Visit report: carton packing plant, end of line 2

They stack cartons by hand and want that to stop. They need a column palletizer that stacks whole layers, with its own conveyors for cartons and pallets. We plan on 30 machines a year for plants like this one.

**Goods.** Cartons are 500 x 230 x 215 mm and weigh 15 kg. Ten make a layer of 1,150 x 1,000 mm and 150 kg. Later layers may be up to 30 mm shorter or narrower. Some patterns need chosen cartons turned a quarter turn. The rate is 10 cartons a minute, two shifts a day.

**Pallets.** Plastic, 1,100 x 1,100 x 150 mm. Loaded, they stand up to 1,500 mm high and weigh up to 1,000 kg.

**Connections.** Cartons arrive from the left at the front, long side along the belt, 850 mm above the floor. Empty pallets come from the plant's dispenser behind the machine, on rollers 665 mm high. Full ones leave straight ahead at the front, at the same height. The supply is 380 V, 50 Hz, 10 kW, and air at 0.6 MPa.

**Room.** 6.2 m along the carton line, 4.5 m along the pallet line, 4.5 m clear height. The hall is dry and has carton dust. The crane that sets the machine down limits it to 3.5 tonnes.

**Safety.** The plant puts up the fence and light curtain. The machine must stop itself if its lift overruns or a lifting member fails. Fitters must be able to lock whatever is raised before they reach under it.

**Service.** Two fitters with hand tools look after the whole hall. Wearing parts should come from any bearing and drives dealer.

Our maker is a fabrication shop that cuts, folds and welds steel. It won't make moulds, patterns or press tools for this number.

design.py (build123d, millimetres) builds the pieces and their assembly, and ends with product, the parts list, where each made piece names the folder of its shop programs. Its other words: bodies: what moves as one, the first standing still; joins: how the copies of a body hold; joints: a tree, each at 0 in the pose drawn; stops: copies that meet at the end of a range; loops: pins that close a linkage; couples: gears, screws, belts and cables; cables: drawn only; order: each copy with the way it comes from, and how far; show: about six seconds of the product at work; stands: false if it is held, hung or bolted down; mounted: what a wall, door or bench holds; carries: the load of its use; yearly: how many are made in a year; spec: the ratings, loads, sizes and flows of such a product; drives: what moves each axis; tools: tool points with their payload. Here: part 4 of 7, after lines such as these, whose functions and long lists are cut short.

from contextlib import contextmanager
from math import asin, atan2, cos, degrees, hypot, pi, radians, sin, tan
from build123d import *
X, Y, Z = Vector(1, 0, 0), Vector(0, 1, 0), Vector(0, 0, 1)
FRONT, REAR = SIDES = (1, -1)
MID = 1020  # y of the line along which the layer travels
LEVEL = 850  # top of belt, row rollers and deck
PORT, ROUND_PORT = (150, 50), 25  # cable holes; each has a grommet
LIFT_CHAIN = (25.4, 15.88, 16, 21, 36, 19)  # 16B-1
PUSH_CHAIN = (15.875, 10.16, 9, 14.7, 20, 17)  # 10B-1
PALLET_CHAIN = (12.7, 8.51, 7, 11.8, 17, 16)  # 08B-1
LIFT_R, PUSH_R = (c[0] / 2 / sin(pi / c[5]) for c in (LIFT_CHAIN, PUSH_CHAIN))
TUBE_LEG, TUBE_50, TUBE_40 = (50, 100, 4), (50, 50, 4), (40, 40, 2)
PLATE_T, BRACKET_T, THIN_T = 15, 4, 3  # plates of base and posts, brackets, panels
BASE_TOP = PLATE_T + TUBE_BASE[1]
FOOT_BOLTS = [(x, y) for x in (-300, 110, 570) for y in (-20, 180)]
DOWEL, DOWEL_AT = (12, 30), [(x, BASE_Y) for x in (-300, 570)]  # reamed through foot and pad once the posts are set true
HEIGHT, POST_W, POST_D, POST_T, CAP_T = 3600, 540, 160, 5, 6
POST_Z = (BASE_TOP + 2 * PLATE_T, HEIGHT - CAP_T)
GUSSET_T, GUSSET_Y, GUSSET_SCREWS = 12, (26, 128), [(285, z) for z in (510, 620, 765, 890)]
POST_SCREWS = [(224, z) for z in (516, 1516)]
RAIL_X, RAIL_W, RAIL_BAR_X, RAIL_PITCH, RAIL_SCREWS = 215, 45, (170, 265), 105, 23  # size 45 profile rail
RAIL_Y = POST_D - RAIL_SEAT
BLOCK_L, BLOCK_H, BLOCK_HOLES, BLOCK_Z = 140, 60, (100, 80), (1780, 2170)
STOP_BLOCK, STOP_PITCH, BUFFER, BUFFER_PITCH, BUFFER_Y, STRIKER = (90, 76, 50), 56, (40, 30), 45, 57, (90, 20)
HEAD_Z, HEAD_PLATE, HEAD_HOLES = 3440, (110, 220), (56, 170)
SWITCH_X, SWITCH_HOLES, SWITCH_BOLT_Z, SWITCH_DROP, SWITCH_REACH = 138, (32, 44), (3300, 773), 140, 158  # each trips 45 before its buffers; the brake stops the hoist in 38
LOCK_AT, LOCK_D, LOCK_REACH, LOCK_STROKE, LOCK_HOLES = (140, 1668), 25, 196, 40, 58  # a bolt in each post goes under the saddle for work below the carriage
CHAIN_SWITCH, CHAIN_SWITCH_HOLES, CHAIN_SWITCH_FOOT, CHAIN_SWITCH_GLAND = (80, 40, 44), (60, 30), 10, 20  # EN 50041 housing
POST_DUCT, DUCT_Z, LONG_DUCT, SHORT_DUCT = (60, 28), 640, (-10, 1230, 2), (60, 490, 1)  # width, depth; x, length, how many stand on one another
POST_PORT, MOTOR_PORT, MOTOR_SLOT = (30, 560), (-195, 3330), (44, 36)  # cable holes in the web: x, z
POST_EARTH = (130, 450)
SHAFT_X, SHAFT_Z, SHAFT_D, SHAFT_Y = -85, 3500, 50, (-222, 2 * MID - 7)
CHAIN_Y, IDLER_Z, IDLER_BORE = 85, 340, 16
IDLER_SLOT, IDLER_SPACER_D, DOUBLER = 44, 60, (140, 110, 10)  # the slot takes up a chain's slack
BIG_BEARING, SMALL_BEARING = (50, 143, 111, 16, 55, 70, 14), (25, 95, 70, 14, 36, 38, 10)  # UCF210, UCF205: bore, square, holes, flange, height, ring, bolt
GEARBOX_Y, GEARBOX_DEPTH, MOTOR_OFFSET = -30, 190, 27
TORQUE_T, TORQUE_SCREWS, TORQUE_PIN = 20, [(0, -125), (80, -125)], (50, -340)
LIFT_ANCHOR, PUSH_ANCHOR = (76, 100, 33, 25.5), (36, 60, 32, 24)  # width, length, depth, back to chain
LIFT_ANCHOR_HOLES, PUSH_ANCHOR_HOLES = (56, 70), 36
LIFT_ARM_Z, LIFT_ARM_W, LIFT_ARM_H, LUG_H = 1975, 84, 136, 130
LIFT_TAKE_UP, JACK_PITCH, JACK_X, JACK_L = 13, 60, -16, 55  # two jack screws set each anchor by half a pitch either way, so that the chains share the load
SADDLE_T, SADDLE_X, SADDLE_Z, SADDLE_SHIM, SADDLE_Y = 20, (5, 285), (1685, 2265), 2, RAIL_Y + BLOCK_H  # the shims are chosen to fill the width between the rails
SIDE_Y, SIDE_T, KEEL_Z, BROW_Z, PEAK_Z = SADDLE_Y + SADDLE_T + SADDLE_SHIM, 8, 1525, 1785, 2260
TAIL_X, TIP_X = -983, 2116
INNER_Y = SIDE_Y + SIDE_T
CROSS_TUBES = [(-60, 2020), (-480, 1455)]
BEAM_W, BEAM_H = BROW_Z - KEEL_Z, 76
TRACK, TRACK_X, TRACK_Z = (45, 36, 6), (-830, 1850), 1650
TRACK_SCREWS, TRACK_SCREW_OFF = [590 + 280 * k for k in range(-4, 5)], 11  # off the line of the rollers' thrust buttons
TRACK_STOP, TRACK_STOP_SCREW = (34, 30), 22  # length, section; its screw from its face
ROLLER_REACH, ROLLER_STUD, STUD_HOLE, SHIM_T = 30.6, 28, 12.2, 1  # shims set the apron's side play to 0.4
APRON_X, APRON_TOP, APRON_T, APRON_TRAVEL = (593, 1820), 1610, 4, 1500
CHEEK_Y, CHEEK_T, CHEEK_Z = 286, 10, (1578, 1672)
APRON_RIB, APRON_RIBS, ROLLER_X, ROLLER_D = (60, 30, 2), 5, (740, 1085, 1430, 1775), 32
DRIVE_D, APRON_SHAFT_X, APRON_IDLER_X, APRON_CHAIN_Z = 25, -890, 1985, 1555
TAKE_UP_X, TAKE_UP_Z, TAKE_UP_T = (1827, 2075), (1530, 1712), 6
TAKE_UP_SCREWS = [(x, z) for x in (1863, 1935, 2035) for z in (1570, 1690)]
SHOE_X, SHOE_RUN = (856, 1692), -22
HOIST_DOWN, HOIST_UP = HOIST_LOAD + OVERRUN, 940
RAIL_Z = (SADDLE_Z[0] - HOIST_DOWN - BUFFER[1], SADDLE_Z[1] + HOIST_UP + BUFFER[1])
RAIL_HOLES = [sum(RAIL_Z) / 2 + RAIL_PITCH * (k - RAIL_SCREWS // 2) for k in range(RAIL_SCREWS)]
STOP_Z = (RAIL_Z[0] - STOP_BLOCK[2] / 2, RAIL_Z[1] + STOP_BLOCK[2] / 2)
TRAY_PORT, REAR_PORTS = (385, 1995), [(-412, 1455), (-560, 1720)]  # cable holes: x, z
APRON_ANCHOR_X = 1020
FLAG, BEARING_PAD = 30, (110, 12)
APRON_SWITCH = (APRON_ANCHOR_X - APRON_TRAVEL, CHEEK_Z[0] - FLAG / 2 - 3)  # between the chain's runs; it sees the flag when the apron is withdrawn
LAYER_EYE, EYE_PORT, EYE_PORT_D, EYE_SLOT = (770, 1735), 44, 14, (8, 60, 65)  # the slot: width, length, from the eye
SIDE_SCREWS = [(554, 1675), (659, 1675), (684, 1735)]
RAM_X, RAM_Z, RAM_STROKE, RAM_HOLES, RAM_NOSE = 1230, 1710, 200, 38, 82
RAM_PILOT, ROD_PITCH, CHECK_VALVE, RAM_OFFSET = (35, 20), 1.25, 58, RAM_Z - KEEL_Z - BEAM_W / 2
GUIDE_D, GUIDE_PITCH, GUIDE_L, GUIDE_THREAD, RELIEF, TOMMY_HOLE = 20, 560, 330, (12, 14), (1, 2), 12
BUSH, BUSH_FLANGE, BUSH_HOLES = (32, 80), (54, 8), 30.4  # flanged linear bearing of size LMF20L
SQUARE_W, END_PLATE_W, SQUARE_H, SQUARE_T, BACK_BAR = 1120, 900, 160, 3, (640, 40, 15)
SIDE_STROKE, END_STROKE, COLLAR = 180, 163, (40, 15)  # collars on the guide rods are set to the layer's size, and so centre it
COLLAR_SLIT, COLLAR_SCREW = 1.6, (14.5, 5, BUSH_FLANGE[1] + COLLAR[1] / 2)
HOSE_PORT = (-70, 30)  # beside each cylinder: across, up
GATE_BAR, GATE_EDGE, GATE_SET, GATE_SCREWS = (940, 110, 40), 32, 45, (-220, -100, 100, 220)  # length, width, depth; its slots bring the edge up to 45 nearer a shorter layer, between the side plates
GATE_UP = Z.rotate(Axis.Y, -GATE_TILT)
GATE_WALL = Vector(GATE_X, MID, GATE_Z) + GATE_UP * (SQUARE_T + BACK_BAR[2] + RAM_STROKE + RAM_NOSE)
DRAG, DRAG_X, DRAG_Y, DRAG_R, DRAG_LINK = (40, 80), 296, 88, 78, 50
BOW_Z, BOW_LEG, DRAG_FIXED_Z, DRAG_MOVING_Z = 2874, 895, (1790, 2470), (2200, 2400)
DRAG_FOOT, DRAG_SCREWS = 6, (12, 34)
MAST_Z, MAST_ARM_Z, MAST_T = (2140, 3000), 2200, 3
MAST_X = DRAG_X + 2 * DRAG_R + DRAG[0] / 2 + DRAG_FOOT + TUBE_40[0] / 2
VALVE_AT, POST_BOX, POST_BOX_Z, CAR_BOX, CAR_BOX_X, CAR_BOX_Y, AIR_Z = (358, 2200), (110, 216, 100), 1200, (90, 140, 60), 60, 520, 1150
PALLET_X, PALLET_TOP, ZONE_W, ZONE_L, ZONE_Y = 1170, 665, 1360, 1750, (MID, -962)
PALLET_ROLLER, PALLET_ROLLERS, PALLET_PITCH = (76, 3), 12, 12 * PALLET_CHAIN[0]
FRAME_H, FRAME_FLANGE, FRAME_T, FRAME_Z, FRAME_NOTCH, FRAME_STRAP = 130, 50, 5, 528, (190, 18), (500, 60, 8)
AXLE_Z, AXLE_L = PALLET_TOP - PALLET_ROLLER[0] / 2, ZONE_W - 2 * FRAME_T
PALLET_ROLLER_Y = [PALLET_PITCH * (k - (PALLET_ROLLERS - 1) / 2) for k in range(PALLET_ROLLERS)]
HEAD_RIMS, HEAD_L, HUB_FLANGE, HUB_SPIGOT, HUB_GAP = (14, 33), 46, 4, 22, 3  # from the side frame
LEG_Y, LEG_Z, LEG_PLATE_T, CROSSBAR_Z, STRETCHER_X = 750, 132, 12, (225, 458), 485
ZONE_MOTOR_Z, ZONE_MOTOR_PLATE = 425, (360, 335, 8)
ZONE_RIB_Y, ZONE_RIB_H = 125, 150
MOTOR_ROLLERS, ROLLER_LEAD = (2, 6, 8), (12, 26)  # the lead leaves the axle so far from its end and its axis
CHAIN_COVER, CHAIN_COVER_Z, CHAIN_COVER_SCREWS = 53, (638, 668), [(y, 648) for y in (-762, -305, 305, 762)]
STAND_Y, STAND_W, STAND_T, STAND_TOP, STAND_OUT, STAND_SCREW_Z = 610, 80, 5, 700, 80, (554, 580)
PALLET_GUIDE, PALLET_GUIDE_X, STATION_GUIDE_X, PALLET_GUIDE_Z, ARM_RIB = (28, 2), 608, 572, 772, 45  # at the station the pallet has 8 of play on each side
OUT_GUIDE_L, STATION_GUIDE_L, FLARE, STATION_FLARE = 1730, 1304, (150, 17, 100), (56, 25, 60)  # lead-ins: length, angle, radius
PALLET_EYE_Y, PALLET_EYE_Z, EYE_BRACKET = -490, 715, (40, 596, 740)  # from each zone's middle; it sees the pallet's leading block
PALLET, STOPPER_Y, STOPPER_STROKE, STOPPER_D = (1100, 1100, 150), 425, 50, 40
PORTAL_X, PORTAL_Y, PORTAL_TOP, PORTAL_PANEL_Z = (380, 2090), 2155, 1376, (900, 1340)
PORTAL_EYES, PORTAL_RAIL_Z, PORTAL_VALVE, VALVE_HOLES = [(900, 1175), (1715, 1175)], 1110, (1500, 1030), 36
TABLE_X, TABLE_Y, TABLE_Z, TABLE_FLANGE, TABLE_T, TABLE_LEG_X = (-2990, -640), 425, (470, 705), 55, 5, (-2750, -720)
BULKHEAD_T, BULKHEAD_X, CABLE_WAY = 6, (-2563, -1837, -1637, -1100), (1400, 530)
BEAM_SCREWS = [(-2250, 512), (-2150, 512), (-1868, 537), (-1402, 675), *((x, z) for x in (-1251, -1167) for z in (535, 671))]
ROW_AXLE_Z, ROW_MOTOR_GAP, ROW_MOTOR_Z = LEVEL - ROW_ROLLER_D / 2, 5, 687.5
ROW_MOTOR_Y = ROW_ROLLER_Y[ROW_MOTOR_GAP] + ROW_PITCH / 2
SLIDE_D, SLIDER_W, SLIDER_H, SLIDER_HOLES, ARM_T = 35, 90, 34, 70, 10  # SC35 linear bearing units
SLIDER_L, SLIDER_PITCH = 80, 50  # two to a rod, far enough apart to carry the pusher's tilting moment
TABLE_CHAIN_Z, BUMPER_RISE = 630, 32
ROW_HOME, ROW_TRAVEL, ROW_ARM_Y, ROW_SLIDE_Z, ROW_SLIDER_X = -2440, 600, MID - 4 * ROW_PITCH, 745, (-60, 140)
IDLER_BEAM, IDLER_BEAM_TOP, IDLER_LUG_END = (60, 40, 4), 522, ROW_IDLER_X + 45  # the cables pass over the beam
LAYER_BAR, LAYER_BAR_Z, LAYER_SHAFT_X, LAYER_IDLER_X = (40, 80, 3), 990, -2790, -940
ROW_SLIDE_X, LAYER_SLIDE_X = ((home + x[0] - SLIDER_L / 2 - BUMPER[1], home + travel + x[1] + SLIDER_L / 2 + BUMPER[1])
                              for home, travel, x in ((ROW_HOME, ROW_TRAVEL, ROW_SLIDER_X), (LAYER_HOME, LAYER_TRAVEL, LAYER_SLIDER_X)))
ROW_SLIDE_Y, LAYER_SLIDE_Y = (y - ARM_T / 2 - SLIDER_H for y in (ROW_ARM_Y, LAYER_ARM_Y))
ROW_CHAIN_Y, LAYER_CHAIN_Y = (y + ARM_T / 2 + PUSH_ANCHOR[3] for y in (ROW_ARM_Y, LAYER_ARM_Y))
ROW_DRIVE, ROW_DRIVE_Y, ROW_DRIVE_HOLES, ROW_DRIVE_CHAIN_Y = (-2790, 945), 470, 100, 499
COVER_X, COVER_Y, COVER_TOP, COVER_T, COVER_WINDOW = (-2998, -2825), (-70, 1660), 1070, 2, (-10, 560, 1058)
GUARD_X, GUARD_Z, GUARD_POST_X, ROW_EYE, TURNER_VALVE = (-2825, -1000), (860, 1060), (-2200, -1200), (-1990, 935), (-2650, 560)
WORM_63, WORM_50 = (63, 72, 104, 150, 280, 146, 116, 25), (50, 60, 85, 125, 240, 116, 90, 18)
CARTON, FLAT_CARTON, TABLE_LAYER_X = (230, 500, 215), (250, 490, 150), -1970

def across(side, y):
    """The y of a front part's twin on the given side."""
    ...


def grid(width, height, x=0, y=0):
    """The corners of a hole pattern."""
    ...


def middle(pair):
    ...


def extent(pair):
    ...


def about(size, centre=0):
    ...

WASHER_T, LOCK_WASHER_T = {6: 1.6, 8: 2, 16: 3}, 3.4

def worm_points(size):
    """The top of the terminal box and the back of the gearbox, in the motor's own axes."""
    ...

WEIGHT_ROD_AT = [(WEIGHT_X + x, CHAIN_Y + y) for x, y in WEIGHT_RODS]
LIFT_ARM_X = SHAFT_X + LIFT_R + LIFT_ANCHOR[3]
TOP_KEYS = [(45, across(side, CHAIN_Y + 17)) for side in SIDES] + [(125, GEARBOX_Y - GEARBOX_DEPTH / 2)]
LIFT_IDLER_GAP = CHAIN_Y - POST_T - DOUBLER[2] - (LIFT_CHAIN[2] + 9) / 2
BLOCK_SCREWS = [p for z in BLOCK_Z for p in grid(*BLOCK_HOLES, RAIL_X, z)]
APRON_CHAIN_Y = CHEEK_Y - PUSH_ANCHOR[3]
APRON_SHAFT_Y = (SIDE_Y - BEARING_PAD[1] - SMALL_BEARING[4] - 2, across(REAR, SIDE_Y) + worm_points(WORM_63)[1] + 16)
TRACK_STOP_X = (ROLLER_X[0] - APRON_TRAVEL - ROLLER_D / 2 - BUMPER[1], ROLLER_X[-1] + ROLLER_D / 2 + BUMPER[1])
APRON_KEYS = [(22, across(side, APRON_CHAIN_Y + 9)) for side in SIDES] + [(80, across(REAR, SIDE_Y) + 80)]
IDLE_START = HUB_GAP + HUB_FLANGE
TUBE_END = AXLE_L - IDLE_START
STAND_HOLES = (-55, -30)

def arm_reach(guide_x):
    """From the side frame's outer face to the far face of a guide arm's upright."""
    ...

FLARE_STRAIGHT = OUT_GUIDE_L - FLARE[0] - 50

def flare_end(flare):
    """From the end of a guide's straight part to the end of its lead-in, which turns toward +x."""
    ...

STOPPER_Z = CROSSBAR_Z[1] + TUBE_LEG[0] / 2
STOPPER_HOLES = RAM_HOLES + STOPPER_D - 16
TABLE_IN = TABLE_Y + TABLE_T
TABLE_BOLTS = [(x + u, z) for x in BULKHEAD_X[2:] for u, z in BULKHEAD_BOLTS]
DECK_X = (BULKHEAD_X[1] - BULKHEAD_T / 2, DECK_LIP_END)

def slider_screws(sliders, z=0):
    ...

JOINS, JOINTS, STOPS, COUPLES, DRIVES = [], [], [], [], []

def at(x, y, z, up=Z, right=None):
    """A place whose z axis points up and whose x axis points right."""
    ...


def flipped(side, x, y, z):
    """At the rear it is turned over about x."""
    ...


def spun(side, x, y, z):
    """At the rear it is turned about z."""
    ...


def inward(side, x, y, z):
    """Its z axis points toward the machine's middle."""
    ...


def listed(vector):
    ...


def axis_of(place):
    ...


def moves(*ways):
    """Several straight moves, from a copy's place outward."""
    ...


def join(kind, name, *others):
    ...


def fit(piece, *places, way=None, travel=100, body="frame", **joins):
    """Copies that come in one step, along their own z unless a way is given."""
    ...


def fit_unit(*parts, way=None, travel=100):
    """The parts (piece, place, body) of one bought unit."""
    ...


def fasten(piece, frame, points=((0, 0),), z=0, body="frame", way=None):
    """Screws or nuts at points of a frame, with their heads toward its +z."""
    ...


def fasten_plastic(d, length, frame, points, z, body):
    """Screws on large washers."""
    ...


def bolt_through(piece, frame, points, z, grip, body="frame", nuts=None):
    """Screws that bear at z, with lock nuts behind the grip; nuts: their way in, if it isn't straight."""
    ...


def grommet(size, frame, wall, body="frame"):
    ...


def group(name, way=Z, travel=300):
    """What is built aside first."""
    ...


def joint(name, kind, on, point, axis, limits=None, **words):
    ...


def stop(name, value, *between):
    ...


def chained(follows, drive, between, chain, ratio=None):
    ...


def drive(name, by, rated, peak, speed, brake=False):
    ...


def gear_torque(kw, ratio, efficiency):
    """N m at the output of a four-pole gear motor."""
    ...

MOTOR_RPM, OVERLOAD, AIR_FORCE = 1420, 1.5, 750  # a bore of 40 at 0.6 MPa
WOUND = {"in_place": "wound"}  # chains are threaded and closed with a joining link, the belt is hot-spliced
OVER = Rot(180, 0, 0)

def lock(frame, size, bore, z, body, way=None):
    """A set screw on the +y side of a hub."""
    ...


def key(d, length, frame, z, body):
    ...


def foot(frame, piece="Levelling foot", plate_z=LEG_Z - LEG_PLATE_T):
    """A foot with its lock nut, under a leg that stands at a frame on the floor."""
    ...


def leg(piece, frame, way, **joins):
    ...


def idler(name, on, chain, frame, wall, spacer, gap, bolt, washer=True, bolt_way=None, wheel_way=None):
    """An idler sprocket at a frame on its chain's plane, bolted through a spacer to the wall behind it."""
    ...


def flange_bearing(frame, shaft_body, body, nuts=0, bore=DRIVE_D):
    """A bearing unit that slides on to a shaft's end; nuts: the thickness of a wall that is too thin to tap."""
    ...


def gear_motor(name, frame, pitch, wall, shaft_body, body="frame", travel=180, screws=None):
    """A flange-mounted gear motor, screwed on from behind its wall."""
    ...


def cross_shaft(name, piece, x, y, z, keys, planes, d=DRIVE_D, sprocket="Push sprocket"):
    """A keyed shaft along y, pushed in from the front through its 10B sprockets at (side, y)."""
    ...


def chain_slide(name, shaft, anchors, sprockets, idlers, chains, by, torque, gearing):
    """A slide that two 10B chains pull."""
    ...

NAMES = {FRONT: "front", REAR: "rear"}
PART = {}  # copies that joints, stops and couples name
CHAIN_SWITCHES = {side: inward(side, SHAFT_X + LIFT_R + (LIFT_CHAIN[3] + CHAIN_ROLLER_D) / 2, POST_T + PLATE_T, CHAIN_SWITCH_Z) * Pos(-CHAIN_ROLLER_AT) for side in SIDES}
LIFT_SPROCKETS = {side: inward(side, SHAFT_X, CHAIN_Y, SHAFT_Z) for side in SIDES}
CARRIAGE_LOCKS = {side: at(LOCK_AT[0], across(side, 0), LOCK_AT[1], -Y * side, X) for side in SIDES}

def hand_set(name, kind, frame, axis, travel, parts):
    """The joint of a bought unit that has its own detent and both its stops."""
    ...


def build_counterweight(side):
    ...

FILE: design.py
def build_post(side):
    inner, name = Y * side, NAMES[side]
    shell = fit(f"{name.title()} post", at(0, across(side, 0), 0))
    foot_ = fit("Post foot", flipped(side, 0, 0, POST_Z[0] - PLATE_T / 2), way=-Z, weld=shell)
    cap = fit("Post cap", flipped(side, 0, 0, HEIGHT - CAP_T / 2), way=Z, weld=shell)
    bar = fit("Rail bar", flipped(side, 0, POST_D - PLATE_T / 2, middle(RAIL_Z)), way=inner, weld=shell)
    for piece, end in (("Lower post bar", foot_), ("Upper post bar", cap)):
        fit(piece, at(0, across(side, POST_D - PLATE_T / 2), 0), way=inner, weld=[shell, bar, end])
    fit("Lock lug", inward(side, LOCK_AT[0], POST_D - PLATE_T, LOCK_AT[1]), weld=bar)
    PART["post foot", side] = foot_
    for y in GUSSET_Y:
        fit("Gusset", at(0, across(side, y), 0), way=X, travel=350, weld=[shell, foot_])
    if side == FRONT:
        for piece, (x, length, count) in (("Long duct", LONG_DUCT), ("Short duct", SHORT_DUCT)):
            for k in range(count):
                fit(piece, at(x, POST_T, DUCT_Z + length * (k + 0.5), Y, Z), travel=220, weld=shell)
    fit("Idler doubler", at(SHAFT_X, across(side, POST_T), IDLER_Z, inner, Z), travel=220, weld=shell)
    fit("Switch pad", CHAIN_SWITCHES[side] * Pos(0, 0, -PLATE_T), travel=220, weld=shell)

    bore, _, pitch, flange = BIG_BEARING[:4]
    seat = PART["top bearing", side] = at(SHAFT_X, across(side, POST_T), SHAFT_Z, inner, X * side)
    fit_unit(("Big bearing housing", seat, "frame"), ("Big bearing insert", seat, "top shaft"), travel=220)
    bolt_through("Bolt M14x40", seat * OVER, grid(pitch, pitch), POST_T, POST_T + flange)
    PART["lift idler", side] = idler(f"{name} lift idler", "frame", LIFT_CHAIN, inward(side, SHAFT_X, CHAIN_Y, IDLER_Z), POST_T + DOUBLER[2], "Lift idler spacer", LIFT_IDLER_GAP, "Bolt M16x130")

    if side == FRONT:
        fit("Earth stud", at(POST_EARTH[0], POST_T, POST_EARTH[1], Y), travel=220, weld=shell)
        for size, (x, z) in ((PORT, POST_PORT), (MOTOR_SLOT, MOTOR_PORT)):
            grommet(size, at(x, 0, z, -Y), shell)
        for z, up in zip(SWITCH_BOLT_Z, (Z, -Z)):
            bracket = at(SWITCH_X, POST_T, z, up, X * up.Z)
            with group(f"switch at {z}", Y, 220):
                fit("Switch bracket", bracket)
                fit("Overtravel switch", bracket * at(0, SWITCH_REACH, -SWITCH_DROP, -Y), travel=60)
            bolt_through("Screw M8x20", at(SWITCH_X, 0, z, -Y), grid(*SWITCH_HOLES), 0, POST_T + BRACKET_T)

    fit("Screw M6x10", *(at(x, across(side, 0), z, -inner) for x, z in POST_SCREWS), travel=12)
    fit("Screw M6x12", *(at(x, across(side, GUSSET_Y[0] - GUSSET_T / 2), z, -inner) for x, z in GUSSET_SCREWS), travel=14)
    fit("Chain switch", CHAIN_SWITCHES[side], travel=220)
    fasten("Screw M5x20", CHAIN_SWITCHES[side], grid(*CHAIN_SWITCH_HOLES), CHAIN_SWITCH_FOOT)
    seat = CARRIAGE_LOCKS[side]
    hand_set(f"{name} lock", "slide", seat, inner, LOCK_STROKE, fit_unit(("Lock body", seat, "frame"), ("Lock bolt", seat, f"{name} lock"), travel=LOCK_REACH + 10))
    fasten("Screw M6x12", seat, [(0, y) for y in about(LOCK_HOLES)], 6)

    PART["lift sprocket", side] = fit("Lift sprocket", LIFT_SPROCKETS[side], travel=220, body="top shaft")  # it waits behind the weight's rods for the shaft
    with group(f"{name} counterweight", inner):
        build_counterweight(side)
    feet = [at(x, across(side, y), POST_Z[0] + BUSH_FLANGE[1] + COLLAR[1], -Z, -X * side) for x, y in WEIGHT_ROD_AT]
    collars = fit("Stop collar", *feet, way=inner)  # they wait at the rods' feet; slid up under the weight and tightened, they lock it
    rods = fit("Weight rod", *(at(x, across(side, y), POST_Z[0] - PLATE_T) for x, y in WEIGHT_ROD_AT), way=-Z, travel=HEIGHT)
    for place, collar, rod in zip(feet, collars, rods):
        join("clamp", collar, rod)
        fasten("Screw M6x16", place * at(*COLLAR_SCREW, Y))
    fasten("Screw M10x25", at(0, 0, HEIGHT), [(x, across(side, y)) for x, y in WEIGHT_ROD_AT])

    runners = [("Rail block", spun(side, RAIL_X, RAIL_Y, z), "hoist") for z in BLOCK_Z]
    _, *blocks = fit_unit(("Rail", spun(side, RAIL_X, RAIL_Y, RAIL_Z[0]), "frame"), *runners, way=inner)
    parked = {"from": listed(inner), "travel": 45, "aside": {name_: [0, 0, extent(BLOCK_Z) / 2] for name_ in blocks}}
    for covered in (False, True):
        heights = [z for z in RAIL_HOLES if any(abs(z - centre) < BLOCK_L / 2 + 10 for centre in BLOCK_Z) == covered]
        fit("Screw M12x35", *(inward(side, RAIL_X, RAIL_Y + 21, z) for z in heights), way=parked if covered else inner, travel=45)
    buffers = []
    for z, up in zip(STOP_Z, (Z, -Z)):
        fit("Stop block", spun(side, RAIL_X, POST_D, z), way=inner)
        fasten("Bolt M12x35", inward(side, RAIL_X, POST_D, z) * OVER, [(x, 0) for x in about(STOP_PITCH)], PLATE_T, way=moves(-inner * 45, -X * 120, inner * 200))
        buffers.append(fit("Buffer", *(at(x, across(side, POST_D + BUFFER_Y), z + up.Z * STOP_BLOCK[2] / 2, up) for x in about(BUFFER_PITCH, RAIL_X)), travel=20))

    with group(f"{name} saddle", inner):
        saddle = fit("Saddle", at(0, across(side, SADDLE_Y + SADDLE_T / 2), 0), body="hoist")
        edges = about(extent(SADDLE_Z) - STRIKER[1], middle(SADDLE_Z))
        strikers = fit("Striker", *(at(RAIL_X, across(side, SADDLE_Y - STRIKER[1] / 2), z) for z in edges), way=-inner, body="hoist", weld=saddle)
        arm = fit("Lift arm", flipped(side, LIFT_ARM_X, CHAIN_Y, LIFT_ARM_Z), way=-inner, body="hoist", weld=saddle)
        lug, jacks = at(LIFT_ARM_X, across(side, CHAIN_Y), LIFT_ARM_Z + LIFT_ARM_H / 2), [(JACK_X, y) for y in about(JACK_PITCH)]
        fit("Jack lug", lug, body="hoist", weld=arm)
        seat = at(LIFT_ARM_X, across(side, CHAIN_Y), LIFT_ARM_Z, -X)
        PART["lift anchor", side] = fit("Lift anchor", seat, body="hoist")
        fasten("Screw M10x45", seat * OVER, grid(*LIFT_ANCHOR_HOLES), PLATE_T, "hoist")
        fasten("Nut M10", lug, jacks, PLATE_T, "hoist")
        fasten(f"Bolt M10x{JACK_L}", lug, jacks, JACK_L - (LIFT_ARM_H - LIFT_ANCHOR[1]) / 2, "hoist")
    if side == FRONT:
        for value, striker, pair in zip((-HOIST_DOWN, HOIST_UP), strikers, buffers):
            stop("hoist", value, striker, pair[0])


def bolt_post(side):
    for x, y in FOOT_BOLTS:
        fasten("Bolt M12x30", at(x, across(side, y), POST_Z[0]))


def bolt_carriage(side):
    fit("Saddle shim", at(0, across(side, SIDE_Y - SADDLE_SHIM / 2), 0), travel=extent(SADDLE_Z), body="hoist")
    fasten("Screw M12x45", at(0, across(side, INNER_Y), 0, Y * side, X), [(x, -z * side) for x, z in BLOCK_SCREWS], body="hoist")


def bolt_head_beam(side):
    fasten("Screw M12x30", inward(side, RAIL_X, POST_D + PLATE_T, HEAD_Z), grid(*HEAD_HOLES))


def build_ram_head(name, nose):
    """What a ram carries, from the shoulder of its rods on."""
    face, out = nose * Pos(0, 0, -BACK_BAR[2]), axis_of(nose)
    if name == "retaining bar":
        fit("Gate backing bar", nose, body=name)
        fit("Retaining bar", face * Pos(0, 0, -SQUARE_T), way=-out, body=name)
        fasten_plastic(8, 16, face * OVER, [(x, 0) for x in GATE_SCREWS], SQUARE_T, name)
    elif name == "end plate":
        plate = fit("End plate", face * Pos(0, 0, -TUBE_40[1] - SQUARE_T), body=name)
        spacer = fit("End spacer", face * at(-BACK_BAR[0] / 2, 0, -TUBE_40[1] / 2, X, Y), way=out, body=name, weld=plate)
        fit("Backing bar", nose, body=name, weld=spacer)
    else:
        plate = fit("Squaring plate", Pos(PALLET_X - RAM_X, 0, 0) * face * Pos(0, 0, -SQUARE_T), body=name)
        fit("Backing bar", nose, body=name, weld=plate)


def ram(name, frame):
    """A cylinder between two guide rods; the frame lies on the outer face of their wall."""
    gate, seats, out = name == "retaining bar", [frame * Pos(x, 0, 0) for x in about(GUIDE_PITCH)], axis_of(frame)
    stroke = RAM_STROKE if gate else END_STROKE if name == "end plate" else SIDE_STROKE
    bushes = fit("Guide bush", *seats, travel=BUSH[1], body="hoist")
    fasten("Screw M5x16", frame, [p for x in about(GUIDE_PITCH) for p in grid(BUSH_HOLES, BUSH_HOLES, x)], BUSH_FLANGE[1], "hoist")
    cylinder, piston = ("Gate cylinder", "Gate piston rod") if gate else ("Air cylinder", "Piston rod")
    parts = fit_unit((cylinder, frame, "hoist"), (piston, frame, name), travel=120)
    fasten("Screw M6x20", frame * OVER, grid(RAM_HOLES, RAM_HOLES), SIDE_T, "hoist", {"from": listed(-out), "travel": RAM_NOSE + 40})
    with group(name, -out, 70):
        build_ram_head(name, frame * Pos(0, 0, -RAM_NOSE))
    rods = fit("Guide rod", *(seat * Pos(0, 0, -RAM_NOSE) for seat in seats), travel=130, body=name)
    clamps = [seat * Pos(0, 0, BUSH_FLANGE[1] + stroke + gate) for seat in seats]  # the retaining bar's stay 1 clear; slid down to the bushes and tightened, they lock it up
    collars = [fit("Stop collar", place, body=name, clamp=rod) for place, rod in zip(clamps, rods)]
    for place in clamps:
        fasten("Screw M6x16", place * at(*COLLAR_SCREW, Y), body=name)
    joint(name, "slide", "hoist", frame.position, -out, (0, stroke))
    stop(name, 0, *parts[::-1])
    stop(name, stroke, *(parts[::-1] if gate else (collars[0], bushes[0])))
    drive(name, parts, AIR_FORCE, AIR_FORCE, 150, gate)


def build_apron():
    deck = fit("Apron", at(middle(APRON_X), MID, APRON_TOP), body="apron")
    pitch = (extent(APRON_X) - 100) / (APRON_RIBS - 1)
    ribs = fit("Apron rib", *(at(APRON_X[0] + 50 + pitch * k, CHEEK_Y + CHEEK_T, APRON_TOP - APRON_T - APRON_RIB[1] / 2, Y, -X) for k in range(APRON_RIBS)), way=-Z, body="apron", weld=deck)
    cheeks = [fit("Apron cheek", at(0, across(side, CHEEK_Y + CHEEK_T / 2), 0), way=-Y * side, body="apron", weld=[deck, *ribs]) for side in SIDES]
    fit("Apron flag", at(APRON_ANCHOR_X, across(REAR, CHEEK_Y + CHEEK_T), CHEEK_Z[0] - FLAG / 2, Y), way=-Z, body="apron", weld=cheeks[1])
    for side in SIDES:
        seats = [inward(side, x, CHEEK_Y, TRACK_Z - 0.4) for x in ROLLER_X]
        fit("Shim", *(seat * OVER for seat in seats), body="apron")
        PART["track rollers", side] = fit("Track roller", *(seat * OVER * Pos(0, 0, SHIM_T) for seat in seats), body="apron")
        fit("Lock nut M12", *(seat * Pos(0, 0, CHEEK_T) for seat in seats), travel=30, body="apron")
        seat = inward(side, APRON_ANCHOR_X, CHEEK_Y, APRON_CHAIN_Z + PUSH_R)
        PART["apron anchor", side] = fit("Push anchor", seat * OVER, body="apron")
        fasten("Screw M8x20", seat, [(x, 0) for x in about(PUSH_ANCHOR_HOLES)], CHEEK_T, "apron")


RAM_FRAMES = {
    "front plate": at(RAM_X, SIDE_Y, RAM_Z, -Y, X),
    "rear plate": at(RAM_X, across(REAR, SIDE_Y), RAM_Z, Y, -X),
    "end plate": at(TIP_X - BEAM_H + SIDE_T, MID, RAM_Z, X, Y),
    "retaining bar": at(*GATE_WALL, GATE_UP, Y),
}
GATE_BEAM = RAM_FRAMES["retaining bar"] * Pos(0, RAM_OFFSET, -SIDE_T)
CAR_BOX_FRAME = GATE_BEAM * at(CAR_BOX_Y - MID, -CAR_BOX_X, SIDE_T, Z, -Y)


def build_carriage():
    car = {"body": "hoist"}
    front = fit("Front side plate", at(0, SIDE_Y + SIDE_T / 2, 0), **car)
    tip = fit("Tip beam", at(TIP_X - BEAM_H, MID, KEEL_Z + BEAM_W / 2, X, Y), way=Y, weld=front, **car)
    gate = fit("Gate beam", GATE_BEAM, way=Y, weld=front, **car)
    tubes = fit("Cross tube", *(at(x, INNER_Y, z, Y, -X) for x, z in CROSS_TUBES), weld=front, **car)
    rear = fit("Rear side plate", at(0, across(REAR, SIDE_Y + SIDE_T / 2), 0), way=Y, weld=[tip, gate, *tubes], **car)
    for side, plate in zip(SIDES, (front, rear)):
        fit("Keel strip", at(0, across(side, SIDE_Y - SIDE_T / 2), 0), way=-Y * side, weld=plate, **car)
    pad = at(APRON_SHAFT_X, SIDE_Y, APRON_CHAIN_Z, -Y, X)
    fit("Bearing pad", pad, weld=front, **car)
    arm = fit("Mast arm", at(MAST_X, SIDE_Y, MAST_ARM_Z, -Y, X), weld=front, **car)
    fit("Mast", at(MAST_X, DRAG_Y, MAST_Z[0]), way=-Y, weld=arm, **car)
    grommet(PORT, at(TRAY_PORT[0], SIDE_Y, TRAY_PORT[1], -Y), front, **car)
    grommet([EYE_PORT_D], at(LAYER_EYE[0] - EYE_PORT, SIDE_Y, LAYER_EYE[1], -Y), front, **car)
    grommet([ROUND_PORT], RAM_FRAMES["front plate"] * Pos(*HOSE_PORT, 0), front, **car)
    grommet([ROUND_PORT], RAM_FRAMES["end plate"] * Pos(*HOSE_PORT, 0), tip, **car)
    for x, z in ((RAM_X + HOSE_PORT[0], RAM_Z + HOSE_PORT[1]), *REAR_PORTS):
        grommet([ROUND_PORT], at(x, across(REAR, SIDE_Y), z, Y), rear, **car)

    for side in SIDES:
        outside = at(0, across(side, SIDE_Y), 0, -Y * side, X)
        fit("Track", inward(side, 0, INNER_Y, TRACK_Z), **car)
        fasten("Screw M6x14", outside, [(x, TRACK_Z * side + TRACK_SCREW_OFF) for x in TRACK_SCREWS], **car)
        fit("Take-up plate", at(0, across(side, SIDE_Y - TAKE_UP_T / 2), 0), way=-Y * side, **car)
        fasten("Screw M8x14", outside, [(x, z * side) for x, z in TAKE_UP_SCREWS], TAKE_UP_T, **car)
        frame = inward(side, APRON_IDLER_X, APRON_CHAIN_Y, APRON_CHAIN_Z)
        PART["apron idler", side] = f"{NAMES[side]} apron idler", idler(f"{NAMES[side]} apron idler", "hoist", PUSH_CHAIN, frame, SIDE_T + TAKE_UP_T, "Short spacer", 5, "Bolt M16x60", False)
        fit("Chain shoe", *(spun(side, x, SIDE_Y, KEEL_Z) for x in SHOE_X), way=-Y * side, **car)
        fasten_plastic(6, 20, outside, [(u, (KEEL_Z + 14) * side) for x in SHOE_X for u in about(36, x)], 12, **car)

    with group("apron", -X, 2 * APRON_TRAVEL):
        build_apron()
    joint("apron", "slide", "hoist", (middle(APRON_X), MID, TRACK_Z), X, (-APRON_TRAVEL, 0))
    for side in SIDES:
        y, top = across(side, INNER_Y + TRACK[2] + TRACK_STOP[1] / 2), TRACK_Z + TRACK[0] / 2
        for x, way, value, roller in zip(TRACK_STOP_X, (X, -X), (-APRON_TRAVEL, 0), (0, -1)):
            seat = at(x, y, top - TRACK[2] - TRACK_STOP[1] / 2, way, Y)
            with group(f"{NAMES[side]} track stop at {value}", -way, 70):
                fit("Track stop", seat, **car)
                bumper = fit("Bumper", seat, travel=10, **car)
            fasten("Screw M8x20", at(x - way.X * TRACK_STOP_SCREW, y, top), **car)
            if side == FRONT:
                stop("apron", value, PART["track rollers", side][roller], bumper)

    sprockets = cross_shaft("apron shaft", "Apron shaft", APRON_SHAFT_X, APRON_SHAFT_Y, APRON_CHAIN_Z, APRON_KEYS, [(side, APRON_CHAIN_Y) for side in SIDES])
    joint("apron shaft", "hinge", "hoist", (APRON_SHAFT_X, MID, APRON_CHAIN_Z), Y)
    flange_bearing(pad * Pos(0, 0, BEARING_PAD[1]), "apron shaft", "hoist")
    motor = gear_motor("Apron", APRON_MOTOR, WORM_63[6], SIDE_T, "apron shaft", "hoist")
    lock(APRON_MOTOR, (6, 6), DRIVE_D, worm_points(WORM_63)[1] + 9, "apron shaft")
    chains = fit("Apron chain", *(at(APRON_SHAFT_X, across(side, APRON_CHAIN_Y), APRON_CHAIN_Z, -Y, X) for side in SIDES), way=WOUND, **car)
    chain_slide("apron", "apron shaft", [PART["apron anchor", FRONT]], sprockets, [PART["apron idler", side] for side in SIDES], chains, motor, gear_torque(1.1, 15, 0.8), 15)

    for name, frame in RAM_FRAMES.items():
        ram(name, frame)
    fit("Screw M5x8", *(at(x, SIDE_Y, z, -Y) for x, z in SIDE_SCREWS), travel=10, **car)
    valves = at(VALVE_AT[0], SIDE_Y, VALVE_AT[1], -Y, X)
    fit("Carriage valve island", valves, **car)
    fasten("Screw M6x30", valves, [(x, 0) for x in about(96)], 22, **car)
    fit("Carriage junction box", CAR_BOX_FRAME, **car)
    fasten("Screw M5x10", CAR_BOX_FRAME, [(0, y) for y in about(CAR_BOX[1] + 20)], 4, **car)
    fit("Photo-eye", at(LAYER_EYE[0], SIDE_Y, LAYER_EYE[1], -Y), travel=30, **car)
    fit("Apron switch", at(APRON_SWITCH[0], across(REAR, SIDE_Y), APRON_SWITCH[1], Y), travel=30, **car)


APRON_MOTOR = at(APRON_SHAFT_X, across(REAR, SIDE_Y), APRON_CHAIN_Z, Y, X)


def build_top_shaft():
    start, body = at(SHAFT_X, SHAFT_Y[0], SHAFT_Z, Y, X), "top shaft"
    fit("Top shaft", start, body=body)
    for length, y in TOP_KEYS[:2]:
        key(SHAFT_D, length, start, y - SHAFT_Y[0], body)


def finish_hoist():
    shaft, (length, key_y) = "top shaft", TOP_KEYS[2]
    for side in SIDES:
        fit("Dowel", *(at(x, across(side, y), BASE_TOP) for x, y in DOWEL_AT), travel=DOWEL[1] + 2, press=[PART["post foot", side], PART["base pad", side]])
        lock(PART["top bearing", side], (8, 10), SHAFT_D, BIG_BEARING[4] * 0.87, shaft)
        lock(LIFT_SPROCKETS[side], (8, 16), SHAFT_D, LIFT_CHAIN[2] / 2 + 35 * 0.6, shaft, moves(-Z * side * 30, Y * side * 220))
    fit("Output spacer", at(SHAFT_X, POST_T + 2, SHAFT_Z, -Y), travel=260, body=shaft)
    key(SHAFT_D, length, at(SHAFT_X, key_y, SHAFT_Z, Y, X), 0, shaft)
    pin = at(SHAFT_X + TORQUE_PIN[0], 0, SHAFT_Z + TORQUE_PIN[1], -Y)
    fit("Torque spacer", pin)
    gearbox, nose = at(SHAFT_X, GEARBOX_Y, SHAFT_Z), GEARBOX_Y - GEARBOX_DEPTH - 2
    with group("hoist drive", -Y):
        motor = fit_unit(("Hoist gear motor", gearbox, "frame"), ("Hoist output", at(SHAFT_X, nose, SHAFT_Z, Y, X), shaft))
        fit("Torque arm", gearbox, way=Y)
        fasten("Bolt M12x35", gearbox * at(0, TORQUE_T, 0, Y, X), [(x, -z) for x, z in TORQUE_SCREWS])
    lock(at(SHAFT_X, nose, SHAFT_Z, Y, X), (8, 10), SHAFT_D, GEARBOX_DEPTH + 18, shaft)
    fasten("Bolt M16x35", pin * OVER, z=POST_T)
    fit("Shaft washer", at(SHAFT_X, nose, SHAFT_Z, -Y), body=shaft)
    end = at(SHAFT_X, nose - 8, SHAFT_Z, -Y)
    fit("Wedge-lock washer", end, body=shaft)
    fasten("Bolt M16x40", end, z=LOCK_WASHER_T, body=shaft)

    joint("hoist", "slide", "frame", (RAIL_X, RAIL_Y, middle(BLOCK_Z)), Z, (-HOIST_DOWN, HOIST_UP), after={"apron": -APRON_TRAVEL, "forming layer": 0})
    joint(shaft, "hinge", "frame", (SHAFT_X, MID, SHAFT_Z), Y)
    for side in SIDES:
        name, chain = NAMES[side], fit("Lift chain", at(SHAFT_X, across(side, CHAIN_Y), SHAFT_Z, -Y, X), way=WOUND)
        if side == FRONT:
            chained(shaft, "hoist", [PART["lift sprocket", side], PART["lift anchor", side]], chain, -degrees(1 / LIFT_R))
        chained(f"{name} lift idler", shaft, [PART["lift idler", side], PART["lift sprocket", side]], chain)
        chained(f"{name} weight", f"{name} lift idler", [PART["weight anchor", side], PART["lift idler", side]], chain, radians(LIFT_R))
    force = gear_torque(3, 40, 0.94) * 1000 / LIFT_R
    drive("hoist", motor, force, force * OVERLOAD, MOTOR_RPM / 40 * LIFT_CHAIN[0] * LIFT_CHAIN[5] / 60, True)

    bow_x = DRAG_X + DRAG_R
    fit_unit(("Drag fixed run", at(DRAG_X, DRAG_Y, 0), "frame"), ("Drag bow", at(bow_x, DRAG_Y, BOW_Z), "drag bow"), ("Drag moving run", at(bow_x + DRAG_R, DRAG_Y, 0), "hoist"), way=-Y, travel=160)
    fit("Screw M6x12", *(at(POST_W / 2 - POST_T, DRAG_Y, DRAG_FIXED_Z[0] - drop, -X) for drop in DRAG_SCREWS), travel=14)
    fit("Screw M6x10", *(at(MAST_X - TUBE_40[0] / 2 + MAST_T, DRAG_Y, DRAG_MOVING_Z[0] - drop, X) for drop in DRAG_SCREWS), travel=50, body="hoist")
    joint("drag bow", "slide", "frame", (DRAG_X, DRAG_Y, BOW_Z), Z, (-HOIST_DOWN / 2, HOIST_UP / 2))
    COUPLES.append({"follows": "drag bow", "drive": "hoist", "ratio": 0.5, "cable": True})  # its own links move the bow, and no cable is pulled
    box, air = at(POST_W / 2, DRAG_Y, POST_BOX_Z, X, Y), at(-POST_W / 2, POST_D / 2, AIR_Z, -X, -Y)
    fit("Post junction box", box)
    fasten("Screw M5x10", box, [(0, y) for y in about(POST_BOX[1] + 20)], 4)
    fit("Air service unit", air)
    fasten("Screw M5x8", air, [(-14, 56), (6, 56)], 4)


def link_rollers(name, rollers, heads, frames, rims, gap, loop, drive_loop, sprocket):
    """Staggered loops from roller to roller; at the gap one loop takes in the gear motor's sprocket too."""
    for k, frame in enumerate(frames[:-1]):
        chain = fit(drive_loop if k == gap else loop, frame * Pos(0, 0, rims[(k - gap) % 2]), way=WOUND)
        if k == gap:
            for j in (k, k + 1):
                chained(rollers[j], name, [heads[j], sprocket], chain)
        else:
            follower, driver = (k, k + 1) if k < gap else (k + 1, k)
            chained(rollers[follower], rollers[driver], [heads[follower], heads[driver]], chain)


def pallet_roller(name, frame, driven):
    shell, first, start = ("Roller tube", "Sprocket head", HEAD_L) if driven else ("Idle tube", "Roller hub", IDLE_START)
    near = frame * Pos(0, 0, start)
    with group(name, Z, 120):
        shell = fit(shell, near, body=name)
        # The tube's ends are swaged on to head and hub; they are drawn as plain tube
        head = fit(first, frame if driven else near, way=-X, travel=80, body=name, crimp=shell)
        hub = fit("Roller hub", frame * Pos(0, 0, TUBE_END) * OVER, way=X, travel=40, body=name, crimp=shell)
        fit("Roller axle", frame, travel=AXLE_L)
        for end, holder in zip((frame, frame * Pos(0, 0, AXLE_L) * OVER), (head, hub)):
            seat, way = end * Pos(0, 0, HUB_GAP), -axis_of(end)
            _, outer = fit_unit(("Bearing inner ring", seat, "frame"), ("Bearing outer ring", seat, name), way=way, travel=30)
            join("press", outer, holder)
            fit("Axle washer", seat * OVER, travel=10)
    joint(name, "hinge", "frame", frame.position, X)
    return head


def motor_roller(name, frame):
    parts = fit_unit(("Motor spindle", frame, "frame"), ("Motor roller", frame, name), way=Z, travel=120)
    joint(name, "hinge", "frame", frame.position, X)
    torque = gear_torque(0.09, 30, 0.8)
    drive(name, parts, torque, torque * OVERLOAD, MOTOR_RPM / 30 * 6)


GUIDE_ENDS = {
    "Station guide": (OVER * flare_end(STATION_FLARE), Pos(0, 0, STATION_GUIDE_L) * flare_end(STATION_FLARE)),
    "Outfeed guide": (OVER, Pos(0, 0, OUT_GUIDE_L)),
    "Flared guide": (OVER, Pos(0, 0, FLARE_STRAIGHT) * flare_end(FLARE)),
}
ZONE_LEFT, HANDS = PALLET_X - ZONE_W / 2, (1, -1)
ZONE_MOTOR = at(ZONE_LEFT + FRAME_FLANGE + ZONE_MOTOR_PLATE[2], ZONE_Y[0], ZONE_MOTOR_Z, X, -Y)


def zone_edge(hand, y):
    """On the floor under a side frame's outer face; x points inward."""
    return at(PALLET_X - hand * ZONE_W / 2, y, 0, Z, X * hand)


EYE_SEATS = [zone_edge(hand, y + PALLET_EYE_Y) for hand, y in zip(HANDS[::-1], ZONE_Y)]
PALLET_EYES = [seat * at(-FRAME_T, 0, PALLET_EYE_Z, -X) for seat in EYE_SEATS]


def weld_zone(y, station):
    feet = {(hand, end): at(PALLET_X - hand * (ZONE_W - TUBE_LEG[0]) / 2, y + end * LEG_Y, 0, Z, -X * end) for hand in HANDS for end in HANDS}
    rail = fit("Drive side frame" if station else "Side frame", zone_edge(1, y) * Pos(0, 0, FRAME_Z))
    legs = {end: leg("Conveyor leg", feet[1, end], -Z, weld=rail) for end in HANDS}
    bars = {end: fit("Crossbar", *(at(ZONE_LEFT + TUBE_LEG[0], y + end * LEG_Y, z, X, Y) for z in CROSSBAR_Z), weld=legs[end]) for end in HANDS}
    fit("Stretcher", *(at(x, y - LEG_Y + TUBE_LEG[1] / 2, CROSSBAR_Z[0], Y, -X) for x in about(2 * STRETCHER_X, PALLET_X)), way=-Z, weld=[bars[end][0] for end in HANDS])
    far_legs = [leg("Conveyor leg", feet[-1, end], X, weld=bars[end]) for end in HANDS]
    far_rail = fit("Side frame", zone_edge(-1, y) * Pos(0, 0, FRAME_Z), weld=far_legs)
    fit("Eye bracket", EYE_SEATS[not station], weld=far_rail if station else rail)
    if station:
        plate = fit("Zone motor plate", at(ZONE_LEFT + FRAME_FLANGE, y, 0), way=X, weld=rail)
        strap = fit("Frame strap", zone_edge(1, y), way=-X, weld=rail)
        fit("Zone rib", *(zone_edge(1, u) for u in about(2 * ZONE_RIB_Y, y)), way=-Z, travel=200, weld=[rail, strap, plate])
        fit("Stopper plate", at(PALLET_X, STOPPER_Y, STOPPER_Z), weld=bars[-1][1])
    for frame in feet.values():
        foot(frame, "Anchor foot" if station else "Levelling foot")


def fit_rollers(name, y, station):
    frames = [at(ZONE_LEFT + FRAME_T, y + offset_y, AXLE_Z, X, Y) for offset_y in PALLET_ROLLER_Y]
    rollers = [f"{name} roller {k + 1}" for k in range(PALLET_ROLLERS)]
    heads = [pallet_roller(*pair, station) if station or k not in MOTOR_ROLLERS else motor_roller(*pair) for k, pair in enumerate(zip(rollers, frames))]
    for hand in HANDS:
        fit("Screw M10x25", *(zone_edge(hand, y) * at(0, offset_y, AXLE_Z, -X) for offset_y in PALLET_ROLLER_Y), travel=30)
    fit("Photo-eye", PALLET_EYES[not station], travel=30)
    return rollers, heads, frames

def fit_guides(name, y, pieces, start, arm, guide_x):
    for hand, piece in zip(HANDS, pieces):
        stands, out = [zone_edge(hand, y) * Pos(0, offset_y, 0) for offset_y in about(2 * STAND_Y)], -X * hand
        for k, frame in enumerate(stands):
            with group(f"{name} stand {hand} {k}", out, 60):
                stand = fit("Guide stand", frame)
                fit("Guide rib", frame * Pos(0, 30 * hand, 0), way=out, weld=stand)
            bolt_through("Screw M8x20", frame * at(0, 0, 0, -X, Z), [(z, 0) for z in STAND_SCREW_Z], STAND_T, STAND_T + FRAME_T)
        with group(f"{name} guide {hand}", Z, 60):
            place = at(PALLET_X - hand * guide_x, y + start, PALLET_GUIDE_Z, -Y, out)
            guide = fit(piece, place)
            for frame, bent in zip(stands, fit(arm, *stands, way=-Z, weld=guide)):
                fit("Arm rib", frame * Pos(arm_reach(guide_x) - STAND_T, 0, STAND_TOP + STAND_T), way=Y, weld=bent)
            for end in GUIDE_ENDS[piece]:
                fit("Tube plug", place * end, travel=20, press=guide)
        for frame in stands:
            bolt_through("Screw M8x20", frame, [(x, 0) for x in STAND_HOLES], STAND_TOP + STAND_T, 2 * STAND_T)


def build_station():
    y = ZONE_Y[0]
    weld_zone(y, True)
    seat = at(PALLET_X, STOPPER_Y, STOPPER_Z, -Z, X)
    parts = fit_unit(("Stopper cylinder", seat, "frame"), ("Stopper plunger", seat, "pallet stop"), travel=200)
    fasten("Screw M6x30", seat * OVER, grid(STOPPER_HOLES, STOPPER_HOLES), PLATE_T)
    joint("pallet stop", "slide", "frame", seat.position, Z, (0, STOPPER_STROKE))
    for value in (0, STOPPER_STROKE):
        stop("pallet stop", value, *parts[::-1])
    drive("pallet stop", parts, AIR_FORCE, AIR_FORCE, 150)

    body, hub = "station rollers", at(ZONE_LEFT + FRAME_T + HEAD_RIMS[0], y, ZONE_MOTOR_Z, X, -Y)
    motor = gear_motor("Zone", ZONE_MOTOR, WORM_63[6], ZONE_MOTOR_PLATE[2], body)
    key(DRIVE_D, 22, ZONE_MOTOR, -ZONE_STUB[1], body)
    sprocket = fit("Zone sprocket", hub, way=-X, travel=40, body=body)
    lock(hub, (6, 8), DRIVE_D, PALLET_CHAIN[2] / 2 + 18 * 0.6, body)
    joint(body, "hinge", "frame", ZONE_MOTOR.position, X)
    torque = gear_torque(0.75, 30, 0.74)
    drive(body, motor, torque, torque * OVERLOAD, MOTOR_RPM / 30 * 6)
    link_rollers(body, *fit_rollers("station", y, True), HEAD_RIMS, PALLET_ROLLERS // 2 - 1, "Pallet loop", "Pallet drive loop", sprocket)
    fit("Chain cover", zone_edge(1, y), way=-X)
    fit("Screw M5x8", *(at(ZONE_LEFT - COVER_T, y + offset_y, z, -X) for offset_y, z in CHAIN_COVER_SCREWS), travel=10)
    fit_guides("station", y, ["Station guide"] * 2, STATION_GUIDE_L / 2, "Station arm", STATION_GUIDE_X)


def build_outfeed():
    y = ZONE_Y[1]
    weld_zone(y, False)
    PART["outfeed rollers"] = fit_rollers("outfeed", y, False)[0]
    fit_guides("outfeed", y, ["Flared guide", "Outfeed guide"], ZONE_L / 2 - 45, "Guide arm", PALLET_GUIDE_X)


ZONE_STUB, ROW_STUB, WHEEL_STUB, ROW_DRIVE_STUB = (45, 30), (36, 23), (72, 42), (55, 38)  # reach and the key's middle, from the flange


def solenoid_valve(frame, wall, nuts=None):
    fit("Solenoid valve", frame)
    bolt_through("Screw M6x35", frame, [(x, 0) for x in about(VALVE_HOLES)], 22, 22 + wall, nuts=nuts)


def build_portal():
    beam = fit("Portal beam", at(PORTAL_X[0], PORTAL_Y, PORTAL_TOP - TUBE_LEG[1] / 2, X, Y))
    feet = [at(x, PORTAL_Y, 0, Z, Y) for x in (PORTAL_X[0] + TUBE_LEG[1] / 2, PORTAL_X[1] - TUBE_LEG[1] / 2)]
    legs, back = [fit("Portal leg", frame * Pos(0, 0, PLATE_T), way=-Z, weld=beam) for frame in feet], PORTAL_Y + TUBE_LEG[0] / 2
    plate = fit("Portal panel", at(0, back, 0), way=Y, weld=[beam, *legs])
    fit("Hose rail", at(middle(PORTAL_X), back, PORTAL_RAIL_Z), way=-Y, weld=plate)
    for frame, tube_ in zip(feet, legs):
        fit("Sole plate", frame, way=-Z, weld=tube_)
    fit("Photo-eye", *(at(x, back + THIN_T, z, Y) for x, z in PORTAL_EYES), travel=30)
    solenoid_valve(at(PORTAL_VALVE[0], back, PORTAL_VALVE[1], -Y, X), THIN_T)


ROW_MOTOR = at(BULKHEAD_X[0] - BULKHEAD_T / 2, ROW_MOTOR_Y, ROW_MOTOR_Z, -X, Y)
ROW_PUSHER_MOTOR = at(ROW_DRIVE[0], ROW_DRIVE_Y, ROW_DRIVE[1], -Y, X)
ROW_HOME_SWITCH = at(BULKHEAD_X[0] - BULKHEAD_T / 2, across(REAR, ROW_SLIDE_Y), ROW_SLIDE_Z - BUMPER_RISE, -X)
LAYER_MOTOR = at(LAYER_SHAFT_X, across(REAR, TABLE_Y), TABLE_CHAIN_Z, Y, X)
ROW_GAP = TABLE_LAYER_X - ROW_HOME


def weld_table():
    front = fit("Front table beam", at(0, TABLE_Y, 0))
    walls = [fit(piece, at(x, 0, 0), way=Y, weld=front) for piece, x in zip(("Drive bulkhead", "Roller bulkhead"), BULKHEAD_X)]
    idler_beam = fit("Idler beam", at(IDLER_LUG_END - IDLER_BEAM[0] / 2, TABLE_IN, IDLER_BEAM_TOP - IDLER_BEAM[1] / 2, Y, -X), weld=front)
    fit("Idler lug", *(at(0, across(side, ROW_CHAIN_Y - 14 - SIDE_T / 2), 0) for side in SIDES), way=X, weld=[walls[1], idler_beam])
    for piece, x in zip(("Rod bulkhead", "Deck bulkhead"), BULKHEAD_X[2:]):
        with group(piece.lower(), Y):
            walls.append(fit(piece, at(x, 0, 0)))
            for side in SIDES:
                fit("Bulkhead foot", at(x, across(side, TABLE_IN + SIDE_T / 2), 0), way=-Y * side, weld=walls[-1])
    beams = {FRONT: front, REAR: fit("Rear table beam", at(0, across(REAR, TABLE_Y), 0), way=Y, weld=[*walls[:2], idler_beam])}
    for side in SIDES:
        fasten("Screw M8x14", at(0, across(side, TABLE_Y), 0, -Y * side, X), [(x, z * side) for x, z in TABLE_BOLTS])
    end = fit("Table end", at(TABLE_X[0], 0, 0), way=-X, weld=list(beams.values()))
    feet = [(side, at(x, across(side, TABLE_IN + TUBE_LEG[0] / 2), 0, Z, Y)) for side in SIDES for x in TABLE_LEG_X]
    for side, frame in feet:
        leg("Table leg", frame, -Z, weld=beams[side])
    for side in SIDES:
        fit("Rod bracket", *(at(x, across(side, LAYER_SLIDE_Y), 0) for x in (LAYER_SLIDE_X[0] - ARM_T / 2, LAYER_SLIDE_X[1] + ARM_T / 2)), weld=beams[side])
        fit("Idler doubler", inward(side, LAYER_IDLER_X, TABLE_IN, TABLE_CHAIN_Z), weld=beams[side])
    fit("Row motor stand", at(0, ROW_DRIVE_Y, 0), weld=[front, end])
    deck = fit("Deck", at(middle(DECK_X), MID, LEVEL, -Z, X), way=Z, weld=walls[1:])
    fit("Row stop", at(0, MID + CARTON[1] + 3, 0), weld=[walls[0], deck])
    posts = fit("Guard post", *(at(x, 0, 0) for x in GUARD_POST_X), way=Y, weld=beams[REAR])
    fit("Rear guard", at(0, COVER_Y[1], 0), weld=posts)
    fit("Screw M6x10", *(at(x, TABLE_Y, z, -Y) for x, z in BEAM_SCREWS), travel=12)
    for x, wall in zip(BULKHEAD_X, walls):
        grommet(PORT, at(x + BULKHEAD_T / 2, *CABLE_WAY, X), wall)
    for _, frame in feet:
        foot(frame, "Anchor foot")


def slide_rods(name, x, y, z, wall, rod, sliders, limits, way):
    """Two rods, each with two sliders and two bumpers, between walls at x; way: the moves that take the front one out."""
    for side in SIDES:
        ends = [at(x[0], across(side, y), z, X), at(x[1], across(side, y), z, -X)]
        bumpers = [fit("Bumper", Pos(0, 0, BUMPER_RISE) * end, travel=10) for end in ends]
        with group(f"{name} {NAMES[side]} rod", moves(*(Vector(move.X, move.Y * side, move.Z) for move in way))):
            fit(rod, ends[0])
            runners = [fit("Short slider", inward(side, u, y + SLIDER_H, z), way=-axis_of(end), travel=abs(u - end.position.X) + SLIDER_L, body=name) for u, end in zip(sliders, ends)]
        for end in ends:
            fit("Screw M12x30", end * OVER * Pos(0, 0, wall), travel=60)
        if side == FRONT:
            for value, runner, bumper in zip(limits, runners, bumpers):
                stop(name, value, runner, bumper)
    joint(name, "slide", "frame", (middle(sliders), MID, z), X, limits)


def fix_anchors(name, x, arm_y, way=None):
    anchors = []
    for side in SIDES:
        seat = inward(side, x, arm_y + ARM_T / 2, TABLE_CHAIN_Z + PUSH_R)
        anchors.append(fit("Push anchor", seat, way=way, travel=40, body=name))
        fasten("Screw M8x20", seat * OVER, [(u, 0) for u in about(PUSH_ANCHOR_HOLES)], ARM_T, name)
    return anchors


def fix_arms(name, sliders, arm_y, z, way):
    for side in SIDES:
        fasten("Screw M8x25", inward(side, 0, arm_y + ARM_T / 2, z), slider_screws(sliders), body=name, way=moves(Y * side * 60, way * 450))


def table_chains(name, piece, shaft_x, idler_x, y, wall, spacer, gap, bolt, over_beam=False):
    idlers = []
    for side in SIDES:
        body = f"{NAMES[side]} {name} idler"
        ways = {"bolt_way": moves(-Y * side * 65, X * 80, -Z * 400), "wheel_way": moves(Y * side * 200, X * 300, -Z * 400)} if over_beam else {}
        idlers.append((body, idler(body, "frame", PUSH_CHAIN, inward(side, idler_x, y, TABLE_CHAIN_Z), wall, spacer, gap, bolt, **ways)))
    return idlers, fit(piece, *(at(shaft_x, across(side, y), TABLE_CHAIN_Z, -Y, X) for side in SIDES), way=WOUND)
